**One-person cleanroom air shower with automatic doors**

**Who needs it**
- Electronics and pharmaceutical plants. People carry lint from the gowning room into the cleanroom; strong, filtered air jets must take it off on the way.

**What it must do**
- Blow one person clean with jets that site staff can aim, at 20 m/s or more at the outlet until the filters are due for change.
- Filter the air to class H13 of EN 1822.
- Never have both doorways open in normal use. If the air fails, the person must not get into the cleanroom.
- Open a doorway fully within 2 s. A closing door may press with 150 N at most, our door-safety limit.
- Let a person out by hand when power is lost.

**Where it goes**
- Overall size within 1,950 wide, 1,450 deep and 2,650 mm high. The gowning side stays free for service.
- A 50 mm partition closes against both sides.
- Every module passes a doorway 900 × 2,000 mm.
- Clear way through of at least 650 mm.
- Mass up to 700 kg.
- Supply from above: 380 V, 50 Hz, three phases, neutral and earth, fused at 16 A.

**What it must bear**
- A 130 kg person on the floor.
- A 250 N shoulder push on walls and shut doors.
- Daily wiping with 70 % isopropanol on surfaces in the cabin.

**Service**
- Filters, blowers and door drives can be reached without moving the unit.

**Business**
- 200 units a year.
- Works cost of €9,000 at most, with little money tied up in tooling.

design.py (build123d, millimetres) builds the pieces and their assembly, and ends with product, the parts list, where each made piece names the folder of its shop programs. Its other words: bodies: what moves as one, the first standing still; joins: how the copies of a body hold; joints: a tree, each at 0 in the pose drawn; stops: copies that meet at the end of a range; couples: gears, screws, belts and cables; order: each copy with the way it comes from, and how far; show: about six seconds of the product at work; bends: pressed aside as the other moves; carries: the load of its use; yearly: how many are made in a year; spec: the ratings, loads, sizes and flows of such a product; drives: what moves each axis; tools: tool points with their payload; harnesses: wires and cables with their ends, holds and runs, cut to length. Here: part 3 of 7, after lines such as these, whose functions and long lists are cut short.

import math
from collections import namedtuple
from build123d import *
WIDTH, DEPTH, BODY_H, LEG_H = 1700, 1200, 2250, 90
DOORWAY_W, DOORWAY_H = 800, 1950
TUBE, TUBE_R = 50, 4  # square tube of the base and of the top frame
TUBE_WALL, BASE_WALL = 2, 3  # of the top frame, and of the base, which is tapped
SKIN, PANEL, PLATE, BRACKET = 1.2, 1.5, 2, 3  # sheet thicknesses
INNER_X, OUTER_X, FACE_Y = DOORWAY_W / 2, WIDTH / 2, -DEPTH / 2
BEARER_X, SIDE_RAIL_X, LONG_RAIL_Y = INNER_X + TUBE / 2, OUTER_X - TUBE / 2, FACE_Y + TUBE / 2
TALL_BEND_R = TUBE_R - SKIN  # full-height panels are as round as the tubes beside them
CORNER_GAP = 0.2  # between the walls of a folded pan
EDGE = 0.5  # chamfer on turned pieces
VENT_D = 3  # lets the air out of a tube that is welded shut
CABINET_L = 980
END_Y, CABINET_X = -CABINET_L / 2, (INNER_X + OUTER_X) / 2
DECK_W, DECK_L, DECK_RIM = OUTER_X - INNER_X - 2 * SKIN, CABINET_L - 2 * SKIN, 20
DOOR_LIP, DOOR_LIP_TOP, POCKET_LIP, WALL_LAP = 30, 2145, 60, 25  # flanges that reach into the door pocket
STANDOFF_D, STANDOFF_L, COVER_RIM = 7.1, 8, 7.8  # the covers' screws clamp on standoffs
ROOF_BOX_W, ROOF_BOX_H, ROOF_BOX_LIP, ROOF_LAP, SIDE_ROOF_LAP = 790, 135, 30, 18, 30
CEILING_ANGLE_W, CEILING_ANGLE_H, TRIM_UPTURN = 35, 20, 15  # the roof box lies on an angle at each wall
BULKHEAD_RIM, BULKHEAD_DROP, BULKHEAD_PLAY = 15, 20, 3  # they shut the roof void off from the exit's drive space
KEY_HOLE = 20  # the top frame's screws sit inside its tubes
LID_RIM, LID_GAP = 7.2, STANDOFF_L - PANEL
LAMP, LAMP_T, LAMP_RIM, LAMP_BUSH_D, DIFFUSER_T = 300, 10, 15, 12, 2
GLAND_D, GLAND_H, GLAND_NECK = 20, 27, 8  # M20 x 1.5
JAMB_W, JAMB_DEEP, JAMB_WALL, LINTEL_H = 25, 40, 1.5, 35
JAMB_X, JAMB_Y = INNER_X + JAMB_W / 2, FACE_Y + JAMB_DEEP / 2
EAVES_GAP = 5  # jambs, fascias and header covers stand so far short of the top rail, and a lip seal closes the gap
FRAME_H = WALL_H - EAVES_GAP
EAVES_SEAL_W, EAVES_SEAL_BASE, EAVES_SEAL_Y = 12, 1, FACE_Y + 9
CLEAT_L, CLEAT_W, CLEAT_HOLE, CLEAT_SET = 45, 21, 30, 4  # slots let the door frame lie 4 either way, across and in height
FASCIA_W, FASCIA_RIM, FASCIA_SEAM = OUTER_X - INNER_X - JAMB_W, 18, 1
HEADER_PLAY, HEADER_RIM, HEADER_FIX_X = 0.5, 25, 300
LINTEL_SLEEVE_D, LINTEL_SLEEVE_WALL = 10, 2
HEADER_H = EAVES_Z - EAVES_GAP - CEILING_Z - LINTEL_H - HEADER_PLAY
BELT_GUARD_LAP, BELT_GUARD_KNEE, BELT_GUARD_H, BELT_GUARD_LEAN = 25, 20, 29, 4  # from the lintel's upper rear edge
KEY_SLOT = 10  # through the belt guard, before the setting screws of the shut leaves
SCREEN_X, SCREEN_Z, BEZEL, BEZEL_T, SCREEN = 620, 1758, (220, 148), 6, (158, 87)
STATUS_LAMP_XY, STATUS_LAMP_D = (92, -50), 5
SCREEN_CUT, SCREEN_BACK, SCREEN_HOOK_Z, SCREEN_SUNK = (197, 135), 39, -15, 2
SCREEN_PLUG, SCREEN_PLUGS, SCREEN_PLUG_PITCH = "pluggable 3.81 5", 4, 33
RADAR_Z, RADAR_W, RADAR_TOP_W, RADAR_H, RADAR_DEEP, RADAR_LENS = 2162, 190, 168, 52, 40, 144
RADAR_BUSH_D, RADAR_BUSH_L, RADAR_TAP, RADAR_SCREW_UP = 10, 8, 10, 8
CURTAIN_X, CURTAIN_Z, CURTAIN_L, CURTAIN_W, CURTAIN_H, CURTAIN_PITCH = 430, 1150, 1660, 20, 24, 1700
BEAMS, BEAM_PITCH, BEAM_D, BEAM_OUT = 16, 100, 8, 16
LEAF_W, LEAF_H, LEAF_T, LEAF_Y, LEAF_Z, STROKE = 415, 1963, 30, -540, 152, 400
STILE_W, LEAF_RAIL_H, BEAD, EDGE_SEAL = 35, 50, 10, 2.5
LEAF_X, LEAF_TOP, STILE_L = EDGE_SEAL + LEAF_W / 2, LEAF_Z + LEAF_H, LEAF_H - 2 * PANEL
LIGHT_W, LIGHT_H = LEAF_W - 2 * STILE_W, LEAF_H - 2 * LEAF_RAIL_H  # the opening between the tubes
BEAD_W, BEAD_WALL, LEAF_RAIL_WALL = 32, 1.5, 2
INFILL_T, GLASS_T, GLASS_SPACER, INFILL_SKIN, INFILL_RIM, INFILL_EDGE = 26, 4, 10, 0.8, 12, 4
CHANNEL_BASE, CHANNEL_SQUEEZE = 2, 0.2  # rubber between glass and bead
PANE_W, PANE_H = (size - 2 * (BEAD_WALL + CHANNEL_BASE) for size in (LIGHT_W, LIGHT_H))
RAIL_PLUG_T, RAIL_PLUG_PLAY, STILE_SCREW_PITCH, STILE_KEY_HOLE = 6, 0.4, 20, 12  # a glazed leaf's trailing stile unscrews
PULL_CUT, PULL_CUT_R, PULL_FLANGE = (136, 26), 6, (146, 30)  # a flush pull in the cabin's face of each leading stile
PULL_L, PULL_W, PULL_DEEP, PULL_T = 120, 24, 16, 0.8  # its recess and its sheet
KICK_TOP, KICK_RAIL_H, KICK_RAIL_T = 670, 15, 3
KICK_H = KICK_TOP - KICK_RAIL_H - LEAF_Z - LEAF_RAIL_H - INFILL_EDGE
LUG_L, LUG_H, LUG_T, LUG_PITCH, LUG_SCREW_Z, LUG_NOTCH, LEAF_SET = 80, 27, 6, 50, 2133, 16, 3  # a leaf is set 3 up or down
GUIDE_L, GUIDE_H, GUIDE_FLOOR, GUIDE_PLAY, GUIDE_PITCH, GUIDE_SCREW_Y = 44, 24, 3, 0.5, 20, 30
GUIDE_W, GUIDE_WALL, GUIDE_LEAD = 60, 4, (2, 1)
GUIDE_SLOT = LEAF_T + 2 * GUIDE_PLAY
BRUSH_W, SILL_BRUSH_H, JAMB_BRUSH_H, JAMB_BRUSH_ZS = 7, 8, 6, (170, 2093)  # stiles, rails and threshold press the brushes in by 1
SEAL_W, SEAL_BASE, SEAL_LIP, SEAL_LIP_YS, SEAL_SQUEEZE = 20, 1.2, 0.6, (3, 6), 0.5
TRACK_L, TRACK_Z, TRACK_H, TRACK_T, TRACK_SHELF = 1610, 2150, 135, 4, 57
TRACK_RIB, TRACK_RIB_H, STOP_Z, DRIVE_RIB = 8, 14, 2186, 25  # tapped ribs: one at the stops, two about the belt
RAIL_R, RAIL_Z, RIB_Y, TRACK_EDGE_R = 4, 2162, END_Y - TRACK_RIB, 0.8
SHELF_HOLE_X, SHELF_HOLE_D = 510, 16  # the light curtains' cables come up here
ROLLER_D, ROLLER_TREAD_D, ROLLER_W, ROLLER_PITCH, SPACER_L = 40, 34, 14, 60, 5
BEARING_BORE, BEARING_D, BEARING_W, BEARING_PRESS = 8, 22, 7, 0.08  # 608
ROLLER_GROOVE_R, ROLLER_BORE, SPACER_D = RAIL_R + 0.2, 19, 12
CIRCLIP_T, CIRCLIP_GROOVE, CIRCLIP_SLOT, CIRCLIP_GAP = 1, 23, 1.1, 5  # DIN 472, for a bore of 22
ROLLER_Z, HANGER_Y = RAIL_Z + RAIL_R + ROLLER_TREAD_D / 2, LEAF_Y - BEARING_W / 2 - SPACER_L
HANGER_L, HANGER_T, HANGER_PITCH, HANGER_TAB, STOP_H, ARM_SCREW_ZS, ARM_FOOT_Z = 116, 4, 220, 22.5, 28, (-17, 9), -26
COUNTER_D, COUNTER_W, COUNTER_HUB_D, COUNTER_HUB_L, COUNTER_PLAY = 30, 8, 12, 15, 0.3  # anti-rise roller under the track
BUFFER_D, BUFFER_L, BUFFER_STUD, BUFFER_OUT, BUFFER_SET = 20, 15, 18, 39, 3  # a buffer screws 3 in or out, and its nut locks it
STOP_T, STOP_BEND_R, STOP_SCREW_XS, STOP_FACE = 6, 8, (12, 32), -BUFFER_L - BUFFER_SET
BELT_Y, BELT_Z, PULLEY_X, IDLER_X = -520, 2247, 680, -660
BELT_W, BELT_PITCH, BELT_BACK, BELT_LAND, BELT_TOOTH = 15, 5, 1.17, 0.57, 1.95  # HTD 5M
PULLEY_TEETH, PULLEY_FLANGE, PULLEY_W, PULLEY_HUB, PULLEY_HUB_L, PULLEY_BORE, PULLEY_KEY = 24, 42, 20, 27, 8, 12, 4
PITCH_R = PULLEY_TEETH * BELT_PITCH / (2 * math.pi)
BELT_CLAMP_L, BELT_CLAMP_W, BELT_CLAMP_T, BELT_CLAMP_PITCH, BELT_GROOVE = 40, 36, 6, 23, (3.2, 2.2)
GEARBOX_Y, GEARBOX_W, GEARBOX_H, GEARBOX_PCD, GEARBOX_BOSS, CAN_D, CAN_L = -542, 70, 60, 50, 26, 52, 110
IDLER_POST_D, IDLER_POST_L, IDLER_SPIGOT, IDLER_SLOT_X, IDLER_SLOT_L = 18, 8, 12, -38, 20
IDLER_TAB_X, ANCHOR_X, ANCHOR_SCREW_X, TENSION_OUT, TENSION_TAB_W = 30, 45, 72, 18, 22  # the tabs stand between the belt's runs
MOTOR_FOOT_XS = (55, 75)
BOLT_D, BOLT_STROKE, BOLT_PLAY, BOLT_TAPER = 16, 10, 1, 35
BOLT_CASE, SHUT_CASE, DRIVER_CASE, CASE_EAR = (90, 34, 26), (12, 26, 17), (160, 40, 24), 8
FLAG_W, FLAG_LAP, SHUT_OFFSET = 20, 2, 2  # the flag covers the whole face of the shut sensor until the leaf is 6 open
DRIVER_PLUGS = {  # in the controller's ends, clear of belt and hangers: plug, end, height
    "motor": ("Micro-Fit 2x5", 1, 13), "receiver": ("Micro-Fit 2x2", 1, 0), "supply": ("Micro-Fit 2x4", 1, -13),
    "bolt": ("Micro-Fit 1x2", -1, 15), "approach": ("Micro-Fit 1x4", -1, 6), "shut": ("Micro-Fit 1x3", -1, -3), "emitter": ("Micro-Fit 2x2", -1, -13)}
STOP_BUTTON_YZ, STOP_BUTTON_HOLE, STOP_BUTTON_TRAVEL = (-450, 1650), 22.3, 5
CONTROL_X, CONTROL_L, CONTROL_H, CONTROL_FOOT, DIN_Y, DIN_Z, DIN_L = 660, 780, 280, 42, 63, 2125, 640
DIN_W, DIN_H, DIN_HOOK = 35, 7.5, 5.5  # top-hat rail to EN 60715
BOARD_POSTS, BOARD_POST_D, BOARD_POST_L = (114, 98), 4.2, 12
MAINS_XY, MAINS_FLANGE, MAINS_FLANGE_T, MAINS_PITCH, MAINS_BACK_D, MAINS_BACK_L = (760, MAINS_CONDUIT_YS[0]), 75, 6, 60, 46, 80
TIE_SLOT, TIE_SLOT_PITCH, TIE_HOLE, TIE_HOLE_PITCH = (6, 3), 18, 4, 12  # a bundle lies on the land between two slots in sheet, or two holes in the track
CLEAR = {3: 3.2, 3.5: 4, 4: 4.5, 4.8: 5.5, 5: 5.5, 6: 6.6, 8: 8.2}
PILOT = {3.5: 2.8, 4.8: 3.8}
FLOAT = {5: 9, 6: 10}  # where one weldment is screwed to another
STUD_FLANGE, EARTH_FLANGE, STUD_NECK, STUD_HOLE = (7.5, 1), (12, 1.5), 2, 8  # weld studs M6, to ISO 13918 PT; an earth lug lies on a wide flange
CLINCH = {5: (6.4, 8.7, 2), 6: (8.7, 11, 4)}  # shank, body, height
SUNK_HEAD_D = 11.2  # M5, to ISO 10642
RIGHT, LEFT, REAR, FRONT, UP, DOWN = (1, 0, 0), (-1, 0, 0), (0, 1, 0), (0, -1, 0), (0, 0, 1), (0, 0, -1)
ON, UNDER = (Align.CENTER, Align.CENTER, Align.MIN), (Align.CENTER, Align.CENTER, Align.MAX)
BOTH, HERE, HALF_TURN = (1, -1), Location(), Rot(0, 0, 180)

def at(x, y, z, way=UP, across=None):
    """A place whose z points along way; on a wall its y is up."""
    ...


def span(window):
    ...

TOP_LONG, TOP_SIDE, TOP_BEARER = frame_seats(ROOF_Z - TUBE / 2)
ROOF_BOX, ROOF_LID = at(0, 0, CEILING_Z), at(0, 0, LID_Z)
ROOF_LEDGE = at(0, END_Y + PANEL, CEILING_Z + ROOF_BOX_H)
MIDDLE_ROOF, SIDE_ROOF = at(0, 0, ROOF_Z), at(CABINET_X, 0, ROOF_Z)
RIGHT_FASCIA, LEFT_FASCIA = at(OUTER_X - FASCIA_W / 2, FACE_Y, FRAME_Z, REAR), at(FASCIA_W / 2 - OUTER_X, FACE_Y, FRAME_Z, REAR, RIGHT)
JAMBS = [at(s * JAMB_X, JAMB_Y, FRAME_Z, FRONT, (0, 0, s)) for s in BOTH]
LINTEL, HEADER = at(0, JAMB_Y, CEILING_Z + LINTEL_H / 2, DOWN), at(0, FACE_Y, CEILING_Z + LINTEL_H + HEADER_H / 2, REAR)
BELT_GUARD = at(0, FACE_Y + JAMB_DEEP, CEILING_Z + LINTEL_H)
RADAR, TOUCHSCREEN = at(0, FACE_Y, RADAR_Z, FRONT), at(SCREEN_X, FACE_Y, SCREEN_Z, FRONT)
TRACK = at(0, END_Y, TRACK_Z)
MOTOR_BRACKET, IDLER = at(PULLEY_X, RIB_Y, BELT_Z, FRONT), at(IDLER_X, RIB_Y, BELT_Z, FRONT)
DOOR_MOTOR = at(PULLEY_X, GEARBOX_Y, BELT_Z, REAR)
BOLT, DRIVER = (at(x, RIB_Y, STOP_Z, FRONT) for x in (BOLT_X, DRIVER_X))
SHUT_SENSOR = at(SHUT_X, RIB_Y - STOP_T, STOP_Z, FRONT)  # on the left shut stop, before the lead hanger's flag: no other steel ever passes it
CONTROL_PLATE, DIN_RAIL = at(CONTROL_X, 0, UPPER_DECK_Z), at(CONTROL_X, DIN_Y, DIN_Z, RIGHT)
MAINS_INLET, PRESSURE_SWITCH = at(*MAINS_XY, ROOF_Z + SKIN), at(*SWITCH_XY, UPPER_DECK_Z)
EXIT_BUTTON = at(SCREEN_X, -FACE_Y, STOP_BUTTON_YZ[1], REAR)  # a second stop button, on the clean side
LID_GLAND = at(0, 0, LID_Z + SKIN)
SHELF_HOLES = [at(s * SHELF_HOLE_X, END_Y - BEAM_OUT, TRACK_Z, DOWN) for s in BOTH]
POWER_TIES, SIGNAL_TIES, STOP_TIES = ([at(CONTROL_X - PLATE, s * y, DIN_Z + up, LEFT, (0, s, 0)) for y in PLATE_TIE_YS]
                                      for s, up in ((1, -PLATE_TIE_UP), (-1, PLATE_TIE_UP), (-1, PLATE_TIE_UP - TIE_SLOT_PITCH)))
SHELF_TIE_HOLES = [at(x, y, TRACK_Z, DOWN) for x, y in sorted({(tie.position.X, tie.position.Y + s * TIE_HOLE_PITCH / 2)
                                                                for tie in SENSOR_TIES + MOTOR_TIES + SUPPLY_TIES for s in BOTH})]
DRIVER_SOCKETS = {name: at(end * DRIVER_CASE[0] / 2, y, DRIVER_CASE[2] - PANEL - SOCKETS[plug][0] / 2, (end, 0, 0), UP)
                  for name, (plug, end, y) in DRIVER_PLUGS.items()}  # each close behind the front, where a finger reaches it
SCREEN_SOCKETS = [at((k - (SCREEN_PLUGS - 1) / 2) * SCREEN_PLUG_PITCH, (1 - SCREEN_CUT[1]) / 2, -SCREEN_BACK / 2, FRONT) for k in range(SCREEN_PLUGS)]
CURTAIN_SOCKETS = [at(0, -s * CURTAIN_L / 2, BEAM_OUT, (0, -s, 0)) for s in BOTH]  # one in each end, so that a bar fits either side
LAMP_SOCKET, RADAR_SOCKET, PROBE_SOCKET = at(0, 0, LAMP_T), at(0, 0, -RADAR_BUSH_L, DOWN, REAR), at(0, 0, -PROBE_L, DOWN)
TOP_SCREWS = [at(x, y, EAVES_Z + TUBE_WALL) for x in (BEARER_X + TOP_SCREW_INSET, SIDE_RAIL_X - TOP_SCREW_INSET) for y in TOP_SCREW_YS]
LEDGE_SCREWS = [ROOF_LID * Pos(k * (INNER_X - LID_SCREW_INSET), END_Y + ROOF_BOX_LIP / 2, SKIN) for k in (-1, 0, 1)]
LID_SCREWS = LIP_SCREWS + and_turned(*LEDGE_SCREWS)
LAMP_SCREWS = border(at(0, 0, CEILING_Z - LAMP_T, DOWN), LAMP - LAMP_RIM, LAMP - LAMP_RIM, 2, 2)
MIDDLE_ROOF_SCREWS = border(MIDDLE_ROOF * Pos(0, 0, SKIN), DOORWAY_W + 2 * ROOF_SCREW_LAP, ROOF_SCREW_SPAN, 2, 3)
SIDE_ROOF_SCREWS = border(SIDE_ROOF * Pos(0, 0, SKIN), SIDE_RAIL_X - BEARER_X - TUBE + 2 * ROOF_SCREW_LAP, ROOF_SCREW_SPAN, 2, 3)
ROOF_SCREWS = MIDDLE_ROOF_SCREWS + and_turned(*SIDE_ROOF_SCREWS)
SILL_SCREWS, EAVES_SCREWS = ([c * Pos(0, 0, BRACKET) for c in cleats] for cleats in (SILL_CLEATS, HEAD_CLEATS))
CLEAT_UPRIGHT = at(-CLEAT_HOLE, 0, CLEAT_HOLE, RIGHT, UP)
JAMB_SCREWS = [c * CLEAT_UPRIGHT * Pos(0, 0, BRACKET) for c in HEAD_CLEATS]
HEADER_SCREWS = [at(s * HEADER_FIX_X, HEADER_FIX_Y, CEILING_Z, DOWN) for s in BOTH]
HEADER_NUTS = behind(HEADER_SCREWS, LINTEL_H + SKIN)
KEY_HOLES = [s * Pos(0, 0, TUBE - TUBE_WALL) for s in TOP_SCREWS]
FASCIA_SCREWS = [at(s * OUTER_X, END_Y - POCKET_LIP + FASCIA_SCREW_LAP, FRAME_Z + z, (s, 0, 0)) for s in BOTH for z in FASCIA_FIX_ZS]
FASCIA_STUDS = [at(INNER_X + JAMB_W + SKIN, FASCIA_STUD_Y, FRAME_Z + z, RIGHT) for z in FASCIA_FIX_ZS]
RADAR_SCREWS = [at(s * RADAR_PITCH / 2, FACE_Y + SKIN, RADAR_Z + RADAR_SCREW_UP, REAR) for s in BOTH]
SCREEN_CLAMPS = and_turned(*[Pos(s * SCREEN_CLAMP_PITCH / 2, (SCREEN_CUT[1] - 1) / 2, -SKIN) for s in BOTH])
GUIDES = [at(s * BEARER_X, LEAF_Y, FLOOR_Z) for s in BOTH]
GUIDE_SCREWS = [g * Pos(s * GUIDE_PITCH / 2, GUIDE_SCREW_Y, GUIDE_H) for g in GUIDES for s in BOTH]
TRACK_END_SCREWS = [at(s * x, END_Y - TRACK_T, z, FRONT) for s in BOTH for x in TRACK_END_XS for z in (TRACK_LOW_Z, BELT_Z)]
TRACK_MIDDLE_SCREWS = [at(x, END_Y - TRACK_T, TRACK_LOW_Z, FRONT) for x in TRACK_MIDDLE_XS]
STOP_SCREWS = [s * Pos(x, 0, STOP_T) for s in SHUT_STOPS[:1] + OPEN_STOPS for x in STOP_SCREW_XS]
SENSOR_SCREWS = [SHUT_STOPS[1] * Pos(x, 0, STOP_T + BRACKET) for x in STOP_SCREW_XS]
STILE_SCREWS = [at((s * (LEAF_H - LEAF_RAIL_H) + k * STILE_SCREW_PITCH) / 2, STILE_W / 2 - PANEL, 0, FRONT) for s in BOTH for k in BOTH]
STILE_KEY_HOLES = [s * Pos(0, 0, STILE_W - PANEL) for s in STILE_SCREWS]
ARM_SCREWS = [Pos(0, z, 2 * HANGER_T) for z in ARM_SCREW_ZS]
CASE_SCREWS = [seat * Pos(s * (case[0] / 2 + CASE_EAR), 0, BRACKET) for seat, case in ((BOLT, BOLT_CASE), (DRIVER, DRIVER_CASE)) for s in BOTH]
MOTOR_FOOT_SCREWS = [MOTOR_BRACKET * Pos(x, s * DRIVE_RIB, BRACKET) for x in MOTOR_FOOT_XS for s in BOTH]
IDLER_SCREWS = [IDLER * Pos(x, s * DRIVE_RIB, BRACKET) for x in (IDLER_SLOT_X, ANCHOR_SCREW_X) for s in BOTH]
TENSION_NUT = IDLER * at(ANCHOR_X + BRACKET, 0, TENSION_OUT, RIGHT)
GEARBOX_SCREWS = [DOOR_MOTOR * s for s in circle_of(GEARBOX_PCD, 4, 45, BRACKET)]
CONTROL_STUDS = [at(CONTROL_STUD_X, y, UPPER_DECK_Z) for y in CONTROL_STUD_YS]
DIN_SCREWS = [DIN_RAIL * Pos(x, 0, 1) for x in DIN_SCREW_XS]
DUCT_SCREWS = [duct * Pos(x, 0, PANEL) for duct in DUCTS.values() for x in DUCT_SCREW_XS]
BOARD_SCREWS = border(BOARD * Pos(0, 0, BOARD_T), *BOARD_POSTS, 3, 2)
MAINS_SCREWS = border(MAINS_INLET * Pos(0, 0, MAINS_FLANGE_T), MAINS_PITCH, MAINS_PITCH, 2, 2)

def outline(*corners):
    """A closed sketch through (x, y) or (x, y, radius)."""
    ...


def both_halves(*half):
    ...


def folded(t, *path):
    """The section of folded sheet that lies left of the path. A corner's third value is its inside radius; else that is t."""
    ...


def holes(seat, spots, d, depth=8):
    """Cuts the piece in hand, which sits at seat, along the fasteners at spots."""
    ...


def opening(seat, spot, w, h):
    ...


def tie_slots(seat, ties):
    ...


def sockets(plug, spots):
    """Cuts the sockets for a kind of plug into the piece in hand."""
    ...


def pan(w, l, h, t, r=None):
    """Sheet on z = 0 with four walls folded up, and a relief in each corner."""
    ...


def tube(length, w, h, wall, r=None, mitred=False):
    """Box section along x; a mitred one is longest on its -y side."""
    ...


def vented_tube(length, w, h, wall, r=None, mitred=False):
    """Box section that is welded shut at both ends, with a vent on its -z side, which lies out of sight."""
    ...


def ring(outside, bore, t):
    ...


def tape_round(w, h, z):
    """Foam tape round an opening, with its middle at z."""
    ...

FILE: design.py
def make_roof_box_ledge():
    """Carries the lid along an end of the roof box."""
    with BuildPart() as ledge:
        extrude(Plane.YZ * folded(PANEL, (ROOF_BOX_LIP - PANEL, 0), (0, 0), (0, -DECK_RIM + 5)), ROOF_BOX_W / 2 - ROOF_BOX_LIP - CORNER_GAP, both=True)
        holes(ROOF_LEDGE, LEDGE_SCREWS, STANDOFF_D, 2 * STANDOFF_L)
    return ledge.part


def make_roof_box_lid():
    with BuildPart() as lid:
        mirror(pan(ROOF_BOX_W - 2, CABINET_L - 2, LID_RIM, SKIN), Plane.XY.offset(SKIN / 2))
        holes(ROOF_LID, LID_SCREWS, CLEAR[5])
        holes(ROOF_LID, [LID_GLAND], GLAND_D + 0.2)
    return lid.part


def make_roof_box_tape():
    return tape_round(ROOF_BOX_W - 2 * ROOF_BOX_LIP, CABINET_L - 2 * ROOF_BOX_LIP, -LID_GAP / 2)


def make_head_trim():
    """Carries the ceiling on to the leaves; the brush on its upturned edge closes the slot."""
    with BuildPart() as trim:
        extrude(Plane.YZ * folded(SKIN, (-DOOR_LIP, TRIM_UPTURN), (-DOOR_LIP, 0), (0, 0), (0, TRIM_UPTURN)), ROOF_BOX_W / 2, both=True)
    return trim.part


def bulkhead(length, h):
    with BuildPart() as angle:
        extrude(Plane.YZ * folded(SKIN, (0, -h), (0, 0), (-BULKHEAD_RIM, 0)), length / 2, both=True)
    return angle.part


def make_middle_bulkhead():
    """Hangs down behind the exit's track."""
    with BuildPart() as sheet:
        add(bulkhead(DOORWAY_W, TUBE + BULKHEAD_DROP))
        with Locations(*[(s * INNER_X, 0, -TUBE) for s in BOTH]):
            Box(2 * BULKHEAD_PLAY, BULKHEAD_RIM, BULKHEAD_DROP, align=UNDER, mode=Mode.SUBTRACT)  # goes in between the cabinets
    return sheet.part


def make_side_bulkhead():
    return bulkhead(SIDE_RAIL_X - BEARER_X - TUBE, TUBE - 0.5)


def make_top_long_rail():
    with BuildPart() as rail:
        add(tube(WIDTH, TUBE, TUBE, TUBE_WALL, mitred=True))
        holes(TOP_LONG, EAVES_SCREWS, PILOT[4.8])
    return rail.part


def make_top_side_rail():
    with BuildPart() as rail:
        add(tube(DEPTH, TUBE, TUBE, TUBE_WALL, mitred=True))
        holes(TOP_SIDE, TOP_SCREWS, FLOAT[6])
        holes(TOP_SIDE, KEY_HOLES, KEY_HOLE)
        holes(TOP_SIDE, ROOF_SCREWS, PILOT[4.8])
    return rail.part


def make_top_bearer():
    with BuildPart() as bearer:
        add(tube(DEPTH - 2 * TUBE, TUBE, TUBE, TUBE_WALL))
        holes(TOP_BEARER, TOP_SCREWS, FLOAT[6])
        holes(TOP_BEARER, KEY_HOLES, KEY_HOLE)
        holes(TOP_BEARER, ROOF_SCREWS, PILOT[4.8])
    return bearer.part


def roof_sheet(seat, width, screws):
    with BuildPart() as sheet:
        Box(width, DEPTH - 2 * TUBE + 2 * ROOF_LAP, SKIN, align=ON)
        fillet(sheet.edges().filter_by(Axis.Z), 3)
        holes(seat, screws, CLEAR[4.8])
    return sheet.part


def make_middle_roof_sheet():
    return roof_sheet(MIDDLE_ROOF, DOORWAY_W + 2 * ROOF_LAP, MIDDLE_ROOF_SCREWS)


def make_side_roof_sheet():
    return roof_sheet(SIDE_ROOF, SIDE_RAIL_X - BEARER_X - TUBE + 2 * SIDE_ROOF_LAP, SIDE_ROOF_SCREWS)


def make_inlet_roof_sheet():
    """The right cabinet's roof sheet, which takes the mains inlet."""
    with BuildPart() as sheet:
        add(make_side_roof_sheet())
        holes(SIDE_ROOF, [MAINS_INLET], MAINS_BACK_D + 1)
        holes(SIDE_ROOF, MAINS_SCREWS, CLEAR[4])
    return sheet.part


def make_lamp_housing():
    with BuildPart() as housing:
        Box(LAMP, LAMP, LAMP_T, align=UNDER)
        fillet(housing.edges().filter_by(Axis.Z), 5)
        with Locations((0, 0, -LAMP_T)):
            Box(LAMP - 2 * LAMP_RIM, LAMP - 2 * LAMP_RIM, DIFFUSER_T, align=ON, mode=Mode.SUBTRACT)
        Cylinder(LAMP_BUSH_D / 2, LAMP_T, align=ON)
        sockets("M8 3", [LAMP_SOCKET])
        holes(ROOF_BOX, LAMP_SCREWS, CLEAR[3.5], 2 * LAMP_T)
    return housing.part


def make_lamp_diffuser():
    with BuildPart() as diffuser:
        Box(LAMP - 2 * LAMP_RIM, LAMP - 2 * LAMP_RIM, DIFFUSER_T, align=ON)
    return diffuser.part


# ---------------------------------------------------------------- Door frame and fascias

def make_jamb():
    with BuildPart() as jamb:
        add(tube(FRAME_H, JAMB_W, JAMB_DEEP, JAMB_WALL))
        holes(JAMBS[0], FASCIA_STUDS, CLEAR[4])
        for seat, screw in zip(JAMBS, JAMB_SCREWS):  # at both ends: the left jamb stands the other way up
            holes(seat, [screw], PILOT[4.8])
    return jamb.part


def make_lintel():
    with BuildPart() as lintel:
        add(vented_tube(DOORWAY_W, JAMB_DEEP, LINTEL_H, JAMB_WALL))
        holes(LINTEL, HEADER_SCREWS, LINTEL_SLEEVE_D + 0.2, LINTEL_H)
    return lintel.part


def make_lintel_sleeve():
    """Welded through both walls, it bears the load of a header screw."""
    return ring(LINTEL_SLEEVE_D, LINTEL_SLEEVE_D - 2 * LINTEL_SLEEVE_WALL, LINTEL_H)


def make_belt_guard():
    """Rises from the back of the lintel to within 8 of the track: the hangers pass, a finger doesn't."""
    with BuildPart() as guard:
        extrude(Plane.YZ * folded(SKIN, (BELT_GUARD_LEAN, BELT_GUARD_H), (0, BELT_GUARD_KNEE), (0, -BELT_GUARD_LAP)), DOORWAY_W / 2 - 1, both=True)
        with BuildSketch(Plane.XZ):
            with Locations(*[(s * LEAF_X + k * HANGER_PITCH / 2, LUG_SCREW_Z - BELT_GUARD.position.Z) for s in BOTH for k in BOTH]):
                SlotCenterToCenter(LUG_PITCH, KEY_SLOT)
        extrude(amount=2 * SKIN, both=True, mode=Mode.SUBTRACT)
    return guard.part


def make_jamb_cleat():
    """Welded to the foot of a jamb."""
    with BuildPart() as cleat:
        with Locations((CLEAT_L / 2 - CLEAT_HOLE, 0)):
            Box(CLEAT_L, CLEAT_W, BRACKET, align=ON)
        fillet(cleat.edges().filter_by(Axis.Z).group_by(Axis.X)[-1], 3)
        with BuildSketch():
            SlotOverall(5 + 2 * CLEAT_SET, FLOAT[5])
        extrude(amount=BRACKET, mode=Mode.SUBTRACT)
    return cleat.part


def make_head_cleat():
    """Is pushed into the corner between jamb and top rail once the frame stands plumb, and screwed to both."""
    with BuildPart() as cleat:
        extrude(Plane.XZ * folded(BRACKET, (-CLEAT_HOLE, CLEAT_L), (-CLEAT_HOLE, 0), (CLEAT_L - CLEAT_HOLE, 0)), CLEAT_W / 2, both=True)
        with BuildSketch(Plane.XY, Plane(CLEAT_UPRIGHT)):
            SlotCenterToCenter(2 * CLEAT_SET, CLEAR[4.8])
        extrude(amount=BRACKET, mode=Mode.SUBTRACT)
    return cleat.part


def make_eaves_seal():
    """Its lip stands 10 high when free, and lies over on the upper rims of the fascias and the header cover."""
    root, tip, low = 1 - EAVES_SEAL_W / 2, EAVES_SEAL_W / 4, EAVES_GAP + HEADER_PLAY + SEAL_SQUEEZE / 2
    lip = outline((root, -EAVES_SEAL_BASE), (tip, -low), (tip + 2 * SEAL_LIP, -low), (root + 2 * SEAL_LIP, -EAVES_SEAL_BASE))
    with BuildPart() as seal:
        Box(WIDTH - 2 * TUBE_R, EAVES_SEAL_W, EAVES_SEAL_BASE, align=UNDER)
        extrude(Plane.YZ * lip, WIDTH / 2 - TUBE_R, both=True)
        with Locations(*[(s * JAMB_X, 0, -EAVES_GAP) for s in BOTH]):  # it rides higher over the jambs
            Box(JAMB_W, EAVES_SEAL_W, EAVES_GAP, align=UNDER, mode=Mode.SUBTRACT)
    return seal.part


def make_fascia():
    with BuildPart() as fascia:
        add(pan(FASCIA_W, FRAME_H - 1, FASCIA_RIM, SKIN, TALL_BEND_R))
        with Locations(((SKIN - FASCIA_W) / 2, 0, FASCIA_RIM)):  # the outer wall runs on, round the end of the pocket
            Box(SKIN, FRAME_H - 1 - 2 * (SKIN + CORNER_GAP), END_Y - FACE_Y - WALL_LAP - FASCIA_SEAM - FASCIA_RIM, align=ON)
        holes(RIGHT_FASCIA, FASCIA_SCREWS, FLOAT[5])
        holes(RIGHT_FASCIA, FASCIA_STUDS, 4)
    return fascia.part


def make_screen_fascia():
    with BuildPart() as fascia:
        add(make_fascia())
        opening(RIGHT_FASCIA, TOUCHSCREEN, *SCREEN_CUT)
    return fascia.part


def make_button_fascia():
    """The exit's fascia on the right cabinet, which takes the second stop button."""
    with BuildPart() as fascia:
        add(make_fascia())
        holes(HALF_TURN * LEFT_FASCIA, [EXIT_BUTTON], STOP_BUTTON_HOLE)
    return fascia.part


def make_header_cover():
    """Stands between lintel and top rail, and comes out forward once its two screws under the lintel are out."""
    with BuildPart() as header:
        add(pan(DOORWAY_W - 1, HEADER_H, HEADER_RIM, SKIN))
        holes(HEADER, HEADER_NUTS, CLINCH[5][0])
        holes(HEADER, RADAR_SCREWS, CLEAR[4])
        holes(HEADER, [RADAR], RADAR_BUSH_D + 1)
    return header.part


def radar_shell():
    h = RADAR_H / 2
    with BuildPart() as shell:
        extrude(Plane.YZ * outline((-h, 0), (h, 0), (h, RADAR_DEEP - 8, 5), (-6, RADAR_DEEP + 2, 20), (-h, RADAR_DEEP - 14, 8)), RADAR_W / 2, both=True)
        extrude(outline((-RADAR_W / 2, -h, 4), (RADAR_W / 2, -h, 4), (RADAR_TOP_W / 2, h, 4), (-RADAR_TOP_W / 2, h, 4)), 2 * RADAR_DEEP, mode=Mode.INTERSECT)
    return shell.part


def radar_window(mode):
    with Locations((0, -6, 12)):
        Box(RADAR_LENS, RADAR_H, RADAR_DEEP, align=(Align.CENTER, Align.MAX, Align.MIN), mode=mode)


def make_approach_sensor_case():
    with BuildPart() as case:
        add(radar_shell())
        radar_window(Mode.SUBTRACT)
        Cylinder(RADAR_BUSH_D / 2, RADAR_BUSH_L, align=UNDER)
        sockets("M8 3", [RADAR_SOCKET])
        holes(RADAR, RADAR_SCREWS, 4, RADAR_TAP)
    return case.part


def make_approach_sensor_lens():
    with BuildPart() as lens:
        add(radar_shell())
        radar_window(Mode.INTERSECT)
    return lens.part


def make_touchscreen_housing():
    with BuildPart() as housing:
        with BuildSketch():
            RectangleRounded(*BEZEL, 6)
        extrude(amount=BEZEL_T)
        chamfer(housing.edges().group_by(Axis.Z)[-1], 2)
        Box(SCREEN_CUT[0] - 1, SCREEN_CUT[1] - 1, SCREEN_BACK, align=UNDER)
        with Locations((0, 0, BEZEL_T)):
            Box(BEZEL[0] - 22, BEZEL[1] - 22, 0.6, align=UNDER, mode=Mode.SUBTRACT)  # front foil
            Box(*SCREEN, SCREEN_SUNK, align=UNDER, mode=Mode.SUBTRACT)
        holes(HERE, [Pos(*STATUS_LAMP_XY, BEZEL_T)], STATUS_LAMP_D, SCREEN_SUNK)
        sockets(SCREEN_PLUG, SCREEN_SOCKETS)
        with Locations(*[c * Pos(0, 0, SCREEN_HOOK_Z) for c in SCREEN_CLAMPS]):
            Box(6, 6, 6, mode=Mode.SUBTRACT)  # the clamps hook in here
    return housing.part


def make_touchscreen_glass():
    with BuildPart() as glass:
        Box(*SCREEN, 1.2, align=ON)
    return glass.part


def make_touchscreen_clamp():
    with BuildPart() as clamp:
        with Locations((0, 0, SCREEN_HOOK_Z)):
            Box(8, 14, 10, align=(Align.CENTER, Align.MIN, Align.CENTER))
            Box(6, 6, 6)
        with Locations((0, 7, 0)):
            Cylinder(2, 26, align=UNDER)  # its screw bears on the fascia
    return clamp.part


def make_light_curtain():
    with BuildPart() as bar:
        Box(CURTAIN_W, CURTAIN_L, CURTAIN_H, align=ON)
        Box(CURTAIN_W, CURTAIN_PITCH + 20, PLATE, align=ON)
        with GridLocations(0, CURTAIN_PITCH, 1, 2):
            Hole(CLEAR[3.5] / 2)
        with Locations((CURTAIN_W / 2, 0, BEAM_OUT)):
            Box(2, BEAMS * BEAM_PITCH, 10, mode=Mode.SUBTRACT)  # window
        sockets("M8 3", CURTAIN_SOCKETS)
    return bar.part


# ---------------------------------------------------------------- Leaves

def make_leaf_stile():
    return tube(STILE_L, STILE_W, LEAF_T, PANEL)


def make_leading_stile():
    with BuildPart() as stile:
        add(make_leaf_stile())
        with BuildSketch(Plane.XY.offset(-LEAF_T / 2)):
            RectangleRounded(*PULL_CUT, PULL_CUT_R)
        extrude(amount=PANEL, mode=Mode.SUBTRACT)
    return stile.part


def make_flush_pull():
    """The fingers pull on its square wall. The other wall slopes, and lifts them out as the stile runs into the pocket."""
    y, t = PULL_W / 2, PULL_T
    with BuildPart() as pull:
        with BuildSketch():
            RectangleRounded(*PULL_FLANGE, PULL_CUT_R)
        extrude(amount=-t)
        chamfer(pull.edges().group_by(Axis.Z)[0], EDGE)
        extrude(Plane.YZ * outline((y + t, 0), (y + t, PULL_DEEP, 2 + t), (PULL_DEEP - y - t, PULL_DEEP, 2 + t), (-y - t, 0)), PULL_L / 2 + t, both=True)
        extrude(Plane.YZ * outline((y, -t), (y, PULL_DEEP - t, 2), (PULL_DEEP - y, PULL_DEEP - t, 2), (-y, -t)), PULL_L / 2, both=True, mode=Mode.SUBTRACT)
    return pull.part


def make_screwed_stile():
    with BuildPart() as stile:
        add(make_leaf_stile())
        holes(HERE, STILE_SCREWS, CLEAR[6])
        holes(HERE, STILE_KEY_HOLES, STILE_KEY_HOLE)
    return stile.part


def make_stile_cap():
    with BuildPart() as cap:
        with BuildSketch():
            RectangleRounded(STILE_W, LEAF_T, 2 * PANEL)
            Circle(VENT_D / 2, mode=Mode.SUBTRACT)
        extrude(amount=PANEL)
    return cap.part


def make_leaf_rail():
    return vented_tube(LIGHT_W, LEAF_T, LEAF_RAIL_H, LEAF_RAIL_WALL, TUBE_R)


def make_rail_plug():
    """Welded into a rail's end, dressed flush and tapped for the screwed stile."""
    inset = 2 * LEAF_RAIL_WALL + RAIL_PLUG_PLAY
    with BuildPart() as plug:
        with BuildSketch():
            RectangleRounded(LEAF_RAIL_H - inset, LEAF_T - inset, TUBE_R - LEAF_RAIL_WALL)
            with GridLocations(STILE_SCREW_PITCH, 0, 2, 1):
                Circle(3, mode=Mode.SUBTRACT)  # M6
        extrude(amount=RAIL_PLUG_T)
    return plug.part


def make_leaf_lug():
    """Takes a hanger, whose counter roller reaches through the notch."""
    with BuildPart() as lug:
        with BuildSketch():
            add(outline((-LUG_L / 2, 0), (LUG_L / 2, 0), (LUG_L / 2, LUG_H, 4), (-LUG_L / 2, LUG_H, 4)))
            with Locations((0, LUG_H)):
                SlotCenterToCenter(2 * (LEAF_TOP + LUG_H + LEAF_SET - LUG_SCREW_Z), LUG_NOTCH, rotation=90, mode=Mode.SUBTRACT)
        extrude(amount=LUG_T)
        with Locations(*[(s * LUG_PITCH / 2, LUG_SCREW_Z - LEAF_TOP) for s in BOTH]):
            Hole(3)
    return lug.part


def bead(length):
    """A mitred channel, welded by its back into the frame: it holds the glass from both sides."""
    with BuildPart() as bar:
        with BuildSketch(Plane.YZ.offset(-length / 2)):
            Rectangle(BEAD_W, BEAD, align=(Align.CENTER, Align.MIN))
            with Locations((0, BEAD_WALL)):
                Rectangle(BEAD_W - 2 * BEAD_WALL, BEAD, align=(Align.CENTER, Align.MIN), mode=Mode.SUBTRACT)
        extrude(amount=length)
        for s in BOTH:
            split(bisect_by=Plane((s * length / 2, 0, 0), z_dir=(-s, 0, -1)))
    return bar.part


def make_long_bead():
    return bead(LIGHT_H)


def make_short_bead():
    return bead(LIGHT_W)


def make_pane():
    with BuildPart() as pane:
        Box(PANE_W, PANE_H, INFILL_T)
        Box(PANE_W - 2 * GLASS_SPACER, PANE_H - 2 * GLASS_SPACER, INFILL_T - 2 * GLASS_T, mode=Mode.SUBTRACT)
    return pane.part


def make_glazing_channel():
    with BuildPart() as strip:
        Box(LIGHT_W - 2 * BEAD_WALL, LIGHT_H - 2 * BEAD_WALL, BEAD_W - 2 * (BEAD_WALL - CHANNEL_SQUEEZE))
        Box(LIGHT_W - 2 * BEAD, LIGHT_H - 2 * BEAD, BEAD_W, mode=Mode.SUBTRACT)
        Box(PANE_W, PANE_H, INFILL_T, mode=Mode.SUBTRACT)
    return strip.part


def make_leaf_infill():
    return pan(LIGHT_W - CORNER_GAP, LIGHT_H - CORNER_GAP, INFILL_RIM, INFILL_SKIN, TALL_BEND_R)


def make_leaf_core():
    with BuildPart() as core:
        Box(LIGHT_W - 2 * INFILL_EDGE, LIGHT_H - 2 * INFILL_EDGE, INFILL_T - 2 * INFILL_SKIN)
    return core.part


def make_kick_plate():
    with BuildPart() as plate:
        Box(LIGHT_W - 2 * INFILL_EDGE, KICK_H, INFILL_SKIN, align=ON)
    return plate.part


def make_kick_rail():
    with BuildPart() as bar:
        Box(LIGHT_W - 2 * INFILL_EDGE, KICK_RAIL_H, KICK_RAIL_T)
    return bar.part


def make_edge_seal():
    """Its thin lip bends against the base of the other leaf's seal."""
    (root, tip), top = SEAL_LIP_YS, 2 * EDGE_SEAL - SEAL_BASE + SEAL_SQUEEZE
    with BuildPart() as seal:
        Box(LEAF_H, SEAL_W, SEAL_BASE, align=ON)
        extrude(Plane.YZ * outline((root, SEAL_BASE), (root + SEAL_LIP, SEAL_BASE), (tip + SEAL_LIP, top), (tip, top)), LEAF_H / 2, both=True)
    return seal.part


def brush(length, h):
    with BuildPart() as strip:
        Box(length, BRUSH_W, 1, align=ON)
        Box(length, BRUSH_W - 3, h, align=ON)  # pile
    return strip.part


def make_sill_brush():
    return brush(LEAF_W - 5, SILL_BRUSH_H)


def make_head_brush():
    return brush(2 * JAMB_X + BRUSH_W, JAMB_BRUSH_H)


def make_jamb_brush():
    return brush(span(JAMB_BRUSH_ZS), JAMB_BRUSH_H)


def make_floor_guide():
    with BuildPart() as guide:
        with Locations((0, -GUIDE_SLOT / 2 - GUIDE_WALL)):
            Box(GUIDE_L, GUIDE_W, GUIDE_H, align=(Align.CENTER, Align.MIN, Align.MIN))
        with Locations((0, 0, GUIDE_FLOOR)):
            Box(GUIDE_L, GUIDE_SLOT, GUIDE_H, align=ON, mode=Mode.SUBTRACT)
        for end in (0, -1):
            face = guide.faces().sort_by(Axis.X)[end]
            chamfer(face.edges().filter_by(Axis.Z).sort_by(Axis.Y)[1:3], *GUIDE_LEAD[::-1], reference=face)  # leads the leaf in
        holes(GUIDES[0], GUIDE_SCREWS, CLEAR[5], GUIDE_H)
    return guide.part

# ---------------------------------------------------------------- Door operator

def make_track():
    corner, rail = (Align.MAX, Align.MIN), (LEAF_Y - END_Y, RAIL_Z - TRACK_Z)
    with BuildPart() as track:
        with BuildSketch(Plane.YZ.offset(-TRACK_L / 2)) as section:
            Rectangle(TRACK_T, TRACK_H, align=corner)
            Rectangle(TRACK_SHELF, TRACK_T, align=corner)
            with Locations(*[(0, z - TRACK_Z - TRACK_RIB_H / 2) for z in (STOP_Z, BELT_Z - DRIVE_RIB, BELT_Z + DRIVE_RIB)]):
                Rectangle(TRACK_RIB, TRACK_RIB_H, align=corner)
            with Locations(rail):
                Circle(RAIL_R)
                Rectangle(TRACK_T, rail[1], align=(Align.CENTER, Align.MAX))
            fillet([v for v in section.vertices() if abs(v.Y - rail[1]) > 1], TRACK_EDGE_R)
        extrude(amount=TRACK_L)
        holes(TRACK, TRACK_END_SCREWS + TRACK_MIDDLE_SCREWS, FLOAT[5])
        holes(TRACK, STOP_SCREWS + SENSOR_SCREWS + CASE_SCREWS + MOTOR_FOOT_SCREWS + IDLER_SCREWS, 5, 20)
        holes(TRACK, SHELF_HOLES, SHELF_HOLE_D, TRACK_T)  # light curtain cables
        holes(TRACK, SHELF_TIE_HOLES, TIE_HOLE, TRACK_T)
    return track.part


def make_hanger():
    x, low, tab = HANGER_L / 2, LEAF_TOP + 5 - ROLLER_Z, STOP_Z - ROLLER_Z
    with BuildPart() as hanger:
        extrude(Plane.XZ.offset(-tab) * folded(HANGER_T, (x, -HANGER_TAB), (x, HANGER_T), (-x, HANGER_T), (-x, -HANGER_TAB)), STOP_H / 2, both=True)
        extrude(outline((-LUG_L / 2, low, 5), (LUG_L / 2, low, 5), (x - 10, tab - STOP_H / 2), (10 - x, tab - STOP_H / 2)), HANGER_T)
        with BuildSketch():
            with GridLocations(ROLLER_PITCH, 0, 2, 1):
                Circle(BEARING_BORE / 2)  # M8: a thin nut locks each axle
            with Locations(*[(0, z) for z in ARM_SCREW_ZS]):
                Circle(2.5)  # M5
            with Locations(*[(k * LUG_PITCH / 2, LUG_SCREW_Z - ROLLER_Z) for k in (-1, 0, 1)]):
                SlotCenterToCenter(2 * LEAF_SET, CLEAR[6], rotation=90)  # they set the leaf's height and, in the middle, the counter roller's play
        extrude(amount=HANGER_T, mode=Mode.SUBTRACT)
    return hanger.part


def make_roller():
    with BuildPart() as roller:
        Cylinder(ROLLER_D / 2, ROLLER_W)
        with Locations((0, 0, BEARING_W / 2)):
            Cylinder((BEARING_D - BEARING_PRESS) / 2, ROLLER_W, align=UNDER, mode=Mode.SUBTRACT)
        ends = roller.edges().filter_by(GeomType.CIRCLE).group_by(Axis.Z)
        chamfer(ends[0] + ends[-1], EDGE)
        Torus(ROLLER_TREAD_D / 2 + ROLLER_GROOVE_R, ROLLER_GROOVE_R, mode=Mode.SUBTRACT)
        Hole(ROLLER_BORE / 2)
        with Locations((0, 0, -BEARING_W / 2)):
            Cylinder(CIRCLIP_GROOVE / 2, CIRCLIP_SLOT, align=UNDER, mode=Mode.SUBTRACT)
    return roller.part


def make_circlip():
    r, eyes = CIRCLIP_GROOVE / 2, [(s * (CIRCLIP_GAP / 2 + 2), -8.2) for s in BOTH]
    with BuildPart() as clip:
        with BuildSketch():
            Circle(r)
            with Locations((0, -0.5)):
                Circle(r - 2, mode=Mode.SUBTRACT)  # it thins toward its lugs
            Rectangle(CIRCLIP_GAP + 2, r, align=(Align.CENTER, Align.MAX), mode=Mode.SUBTRACT)
            with Locations(*eyes):
                Circle(2)
                Circle(1, mode=Mode.SUBTRACT)
        extrude(amount=CIRCLIP_T)
    return clip.part


def make_roller_spacer():
    return ring(SPACER_D, CLEAR[8], SPACER_L)


def make_counter_roller():
    with BuildPart() as tyre:
        add(ring(COUNTER_D, COUNTER_HUB_D + 0.1, COUNTER_W))
        chamfer(tyre.edges().filter_by(GeomType.CIRCLE).group_by(SortBy.RADIUS)[-1], EDGE)
    return tyre.part


def make_counter_roller_hub():
    return ring(COUNTER_HUB_D, 6, COUNTER_HUB_L)


def make_bearing_inner_ring():
    return ring(12.5, BEARING_BORE, BEARING_W)


def make_bearing_outer_ring():
    return ring(BEARING_D, 13.1, BEARING_W)


def belt_arm(top):
    """Reaches from a hanger's face back to the belt; top is the height of its shelf."""
    belt, face = HANGER_Y - BELT_Y, 2 * HANGER_T
    with BuildPart() as arm:
        extrude(Plane.YZ * folded(HANGER_T, (top - ROLLER_Z, belt - BELT_CLAMP_W / 2), (top - ROLLER_Z, face), (ARM_FOOT_Z, face)),
                BELT_CLAMP_L / 2, both=True)
        with Locations(*ARM_SCREWS):
            CounterSinkHole(CLEAR[5] / 2, SUNK_HEAD_D / 2, counter_sink_angle=90)  # the heads pass behind the jamb
        holes(HERE, [at(0, top - ROLLER_Z, belt + s * BELT_CLAMP_PITCH / 2, REAR) for s in BOTH], CLEAR[4])
    return arm.part


def make_lower_belt_arm():
    return belt_arm(BELT_Z - PITCH_R - BELT_BACK)


def make_upper_belt_arm():
    return belt_arm(BELT_Z + PITCH_R + BELT_BACK + HANGER_T)


def make_belt_clamp():
    with BuildPart() as clamp:
        Box(BELT_CLAMP_L, BELT_CLAMP_W, BELT_CLAMP_T, align=ON)
        with GridLocations(BELT_PITCH, 0, BELT_CLAMP_L // BELT_PITCH, 1):
            Box(BELT_GROOVE[0], BELT_CLAMP_W, BELT_GROOVE[1], align=ON, mode=Mode.SUBTRACT)  # takes the belt's teeth
        with GridLocations(0, BELT_CLAMP_PITCH, 1, 2):
            Hole(CLEAR[4] / 2)
    return clamp.part


def belt_point(s, h):
    """s along the belt from the top of the idler, and h outside its pitch line."""
    run, r = PULLEY_X - IDLER_X, PITCH_R + h
    back, s = divmod(s, run + math.pi * PITCH_R)
    turn = max(s - run, 0) / PITCH_R
    x, y = min(s, run) + r * math.sin(turn), r * math.cos(turn)
    return (run - x, -y) if back else (x, y)


def make_door_belt():
    run = PULLEY_X - IDLER_X
    tooth = ((-1.5, 0), (-0.7, BELT_TOOTH), (0.7, BELT_TOOTH), (1.5, 0))  # straight flanks
    inside = [belt_point((k + 0.5) * BELT_PITCH + s, -BELT_LAND - h) for k in range(2 * run // BELT_PITCH + PULLEY_TEETH) for s, h in tooth]
    with BuildSketch() as back:
        with Locations((run / 2, 0)):
            SlotCenterToCenter(run, 2 * (PITCH_R + BELT_BACK))
    with BuildPart() as belt:
        extrude(Face(back.wire(), [Wire.make_polygon(inside)]), BELT_W, UP)
    return belt.part


def toothed_wheel():
    with BuildPart() as wheel:
        with BuildSketch(Plane.XY.offset(-PULLEY_W / 2)):
            Circle(PITCH_R - BELT_LAND)
            with PolarLocations(PITCH_R - BELT_LAND, PULLEY_TEETH):
                SlotOverall(4.3, 3.1, mode=Mode.SUBTRACT)
        extrude(amount=PULLEY_W)
        with Locations(*[(0, 0, s * (PULLEY_W - 1.5) / 2) for s in BOTH]):
            Cylinder(PULLEY_FLANGE / 2, 1.5)
    return wheel.part


def make_drive_pulley():
    with BuildPart() as pulley:
        add(toothed_wheel())
        with Locations((0, 0, -PULLEY_W / 2)):
            Cylinder(PULLEY_HUB / 2, PULLEY_HUB_L, align=UNDER)
        Hole(PULLEY_BORE / 2)
        Box(PULLEY_BORE / 2 + 1.8, PULLEY_KEY, 3 * PULLEY_W, align=(Align.MIN, Align.CENTER, Align.CENTER), mode=Mode.SUBTRACT)
        holes(HERE, [at(0, PULLEY_HUB / 2, -(PULLEY_W + PULLEY_HUB_L) / 2, REAR)], 5, 9)
    return pulley.part


def make_idler_wheel():
    with BuildPart() as idler:
        add(toothed_wheel())
        Hole(6.3)
    return idler.part


def make_idler_sleeve():
    return ring(12.5, BEARING_BORE, PULLEY_W + 2)


def make_idler_post():
    with BuildPart() as post:
        Cylinder(IDLER_POST_D / 2, IDLER_POST_L, align=ON)
        Cylinder(IDLER_SPIGOT / 2, BRACKET, align=UNDER)
        ends = post.edges().filter_by(GeomType.CIRCLE).group_by(Axis.Z)
        chamfer(ends[0] + ends[-1], EDGE)
        Hole(BEARING_BORE / 2)  # M8
    return post.part


def tension_bracket(tab, end):
    """A plate on the track's ribs. It reaches from x = end to a narrow tab, whose outer face is at x = tab."""
    root = tab + math.copysign(3 * BRACKET, end - tab)
    path = [(root, 0), (tab, 0), (tab, TENSION_OUT + TENSION_TAB_W / 2)]
    with BuildPart() as bracket:
        with BuildSketch():
            with Locations(((root + end) / 2, 0)):
                RectangleRounded(abs(end - root), 2 * DRIVE_RIB + 20, BRACKET)
        extrude(amount=BRACKET)
        extrude(Plane.XZ * folded(BRACKET, *(path if tab > end else path[::-1])), TENSION_TAB_W / 2, both=True)
    return bracket.part


def make_idler_slide():
    with BuildPart() as slide:
        add(tension_bracket(IDLER_TAB_X, IDLER_SLOT_X - IDLER_SLOT_L))
        with BuildSketch():
            Circle(IDLER_SPIGOT / 2 + 0.1)
            with Locations(*[(IDLER_SLOT_X, s * DRIVE_RIB) for s in BOTH]):
                SlotCenterToCenter(IDLER_SLOT_L, CLEAR[5])
        extrude(amount=BRACKET, mode=Mode.SUBTRACT)
    return slide.part


def make_tension_anchor():
    """Carries the jacking screw that pushes the idler's slide away from the motor."""
    with BuildPart() as anchor:
        add(tension_bracket(ANCHOR_X, ANCHOR_SCREW_X + 12))
        holes(IDLER, IDLER_SCREWS, CLEAR[5])
        holes(IDLER, [TENSION_NUT], CLINCH[6][0])
    return anchor.part


def make_door_motor_bracket():
    face, leg = RIB_Y - GEARBOX_Y - BRACKET, GEARBOX_W / 2
    with BuildPart() as bracket:
        extrude(Plane.XZ * folded(BRACKET, (-30, face), (leg, face), (leg, 0), (MOTOR_FOOT_XS[1] + 10, 0)), DRIVE_RIB + 10, both=True)
        Hole(GEARBOX_BOSS / 2 + 0.1)
        holes(MOTOR_BRACKET, GEARBOX_SCREWS + MOTOR_FOOT_SCREWS, CLEAR[5])
    return bracket.part


def make_door_motor_case():
    with BuildPart() as case:
        Box(GEARBOX_W, GEARBOX_H, CAN_D, align=UNDER)
        fillet(case.edges().filter_by(Axis.Z).group_by(Axis.X)[0], 14)
        Cylinder(GEARBOX_BOSS / 2, 2, align=ON)
        with Locations(at(GEARBOX_W / 2, 0, -CAN_D / 2, RIGHT)):
            Cylinder(CAN_D / 2 - 0.5, CAN_L - 18, align=ON)
            Cylinder(CAN_D / 2 - 4, CAN_L, align=ON)  # encoder cap
        holes(DOOR_MOTOR, GEARBOX_SCREWS, 5, 13)
        Hole(PULLEY_BORE / 2 + 0.1, 30)
    return case.part


def make_door_motor_shaft():
    with BuildPart() as shaft:
        with Locations((0, 0, -30)):
            Cylinder(PULLEY_BORE / 2, 62, align=ON)
        chamfer(shaft.edges().group_by(Axis.Z)[-1], 0.5)
        with Locations((PULLEY_BORE / 2 - 0.5, 0, 18)):
            Box(PULLEY_KEY, PULLEY_KEY, 20)
    return shaft.part


def make_stop_bracket():
    back = STOP_FACE - STOP_T
    with BuildPart() as bracket:
        extrude(Plane.XZ * folded(STOP_T, (back, BUFFER_OUT + BUFFER_D / 2), (back, 0, STOP_BEND_R), (STOP_SCREW_XS[1] + 10, 0)), STOP_H / 2, both=True)
        holes(HERE, [Pos(x, 0, STOP_T) for x in STOP_SCREW_XS], CLEAR[5])
        holes(HERE, [at(STOP_FACE, 0, BUFFER_OUT, RIGHT)], 6)  # M6
    return bracket.part


def make_stop_buffer():
    with BuildPart() as buffer:
        Cylinder(BUFFER_D / 2, BUFFER_L, align=ON)
        fillet(buffer.edges().group_by(Axis.Z)[-1], 2)
        Cylinder(3, BUFFER_STUD, align=UNDER)
    return buffer.part


def setting_slots(seat, screws):
    """In the ears of the piece in hand."""
    with BuildSketch() as slots:
        with Locations(*[((seat.inverse() * s).position.X, 0) for s in screws]):
            SlotCenterToCenter(2 * BUFFER_SET, CLEAR[5])
    extrude(slots.sketch, BRACKET, mode=Mode.SUBTRACT)


def eared_case(size):
    with BuildPart() as case:
        Box(*size, align=ON)
        fillet(case.edges().filter_by(Axis.Z), 2)
        Box(size[0] + 2 * CASE_EAR + 14, TRACK_RIB_H, BRACKET, align=ON)
        with GridLocations(size[0] + 2 * CASE_EAR, 0, 2, 1):
            Hole(CLEAR[5] / 2)
    return case.part


def make_door_lock_case():
    with BuildPart() as case:
        add(eared_case(BOLT_CASE))
        Box(BOLT_CASE[0] + 4 * CASE_EAR + 2 * BUFFER_SET, TRACK_RIB_H, BRACKET, align=ON)
        setting_slots(BOLT, CASE_SCREWS[:2])
        holes(HERE, [Pos(0, 0, BOLT_CASE[2])], BOLT_D + 0.2, BOLT_CASE[2] - 2)
    return case.part


def make_door_lock_bolt():
    r, tip = BOLT_D / 2, BOLT_CASE[2] - 2
    with BuildPart() as bolt:
        revolve(Plane.XZ * outline((0, 0), (r, 0), (r, tip - BOLT_STROKE), (r - BOLT_STROKE * math.tan(math.radians(BOLT_TAPER)), tip, 1), (0, tip)))
    return bolt.part


def make_shut_sensor():
    with BuildPart() as sensor:
        Box(*SHUT_CASE, align=ON)
        fillet(sensor.edges().filter_by(Axis.Z), 2)
        Box(SHUT_OFFSET + STOP_SCREW_XS[1] + BUFFER_SET + CASE_EAR, TRACK_RIB_H, BRACKET, align=(Align.MAX, Align.CENTER, Align.MIN))
        setting_slots(SHUT_SENSOR, SENSOR_SCREWS)
    return sensor.part


def make_shut_flag():
    """Welded across the tip of the left lead hanger's inner tab, from the side away from the buffer."""
    with BuildPart() as flag:
        with BuildSketch():
            RectangleRounded(FLAG_W, STOP_H, 1.5)
        extrude(amount=BRACKET)
    return flag.part


def make_door_controller():
    with BuildPart() as case:
        add(eared_case(DRIVER_CASE))
        for name, (plug, *_) in DRIVER_PLUGS.items():
            sockets(plug, [DRIVER_SOCKETS[name]])
    return case.part


# ---------------------------------------------------------------- Electrics

def make_control_plate():
    with BuildPart() as plate:
        extrude(Plane.XZ * folded(PLATE, (-CONTROL_FOOT, 0), (0, 0), (0, CONTROL_H), (-15, CONTROL_H)), CONTROL_L / 2, both=True)
        holes(CONTROL_PLATE, CONTROL_STUDS, STUD_HOLE)
        holes(CONTROL_PLATE, DIN_SCREWS + DUCT_SCREWS, 4)
        holes(CONTROL_PLATE, BOARD_SCREWS, BOARD_POST_D, 2 * BOARD_POST_L)
        tie_slots(CONTROL_PLATE, POWER_TIES + SIGNAL_TIES + STOP_TIES)
    return plate.part


def make_din_rail():
    half = [(13.5, 0), (13.5, DIN_H - 1), (DIN_W / 2, DIN_H - 1), (DIN_W / 2, DIN_H), (12.5, DIN_H), (12.5, 1)]
    with BuildPart() as rail:
        extrude(Plane.YZ * both_halves(*half), DIN_L / 2, both=True)
        holes(DIN_RAIL, DIN_SCREWS, CLEAR[4])
    return rail.part
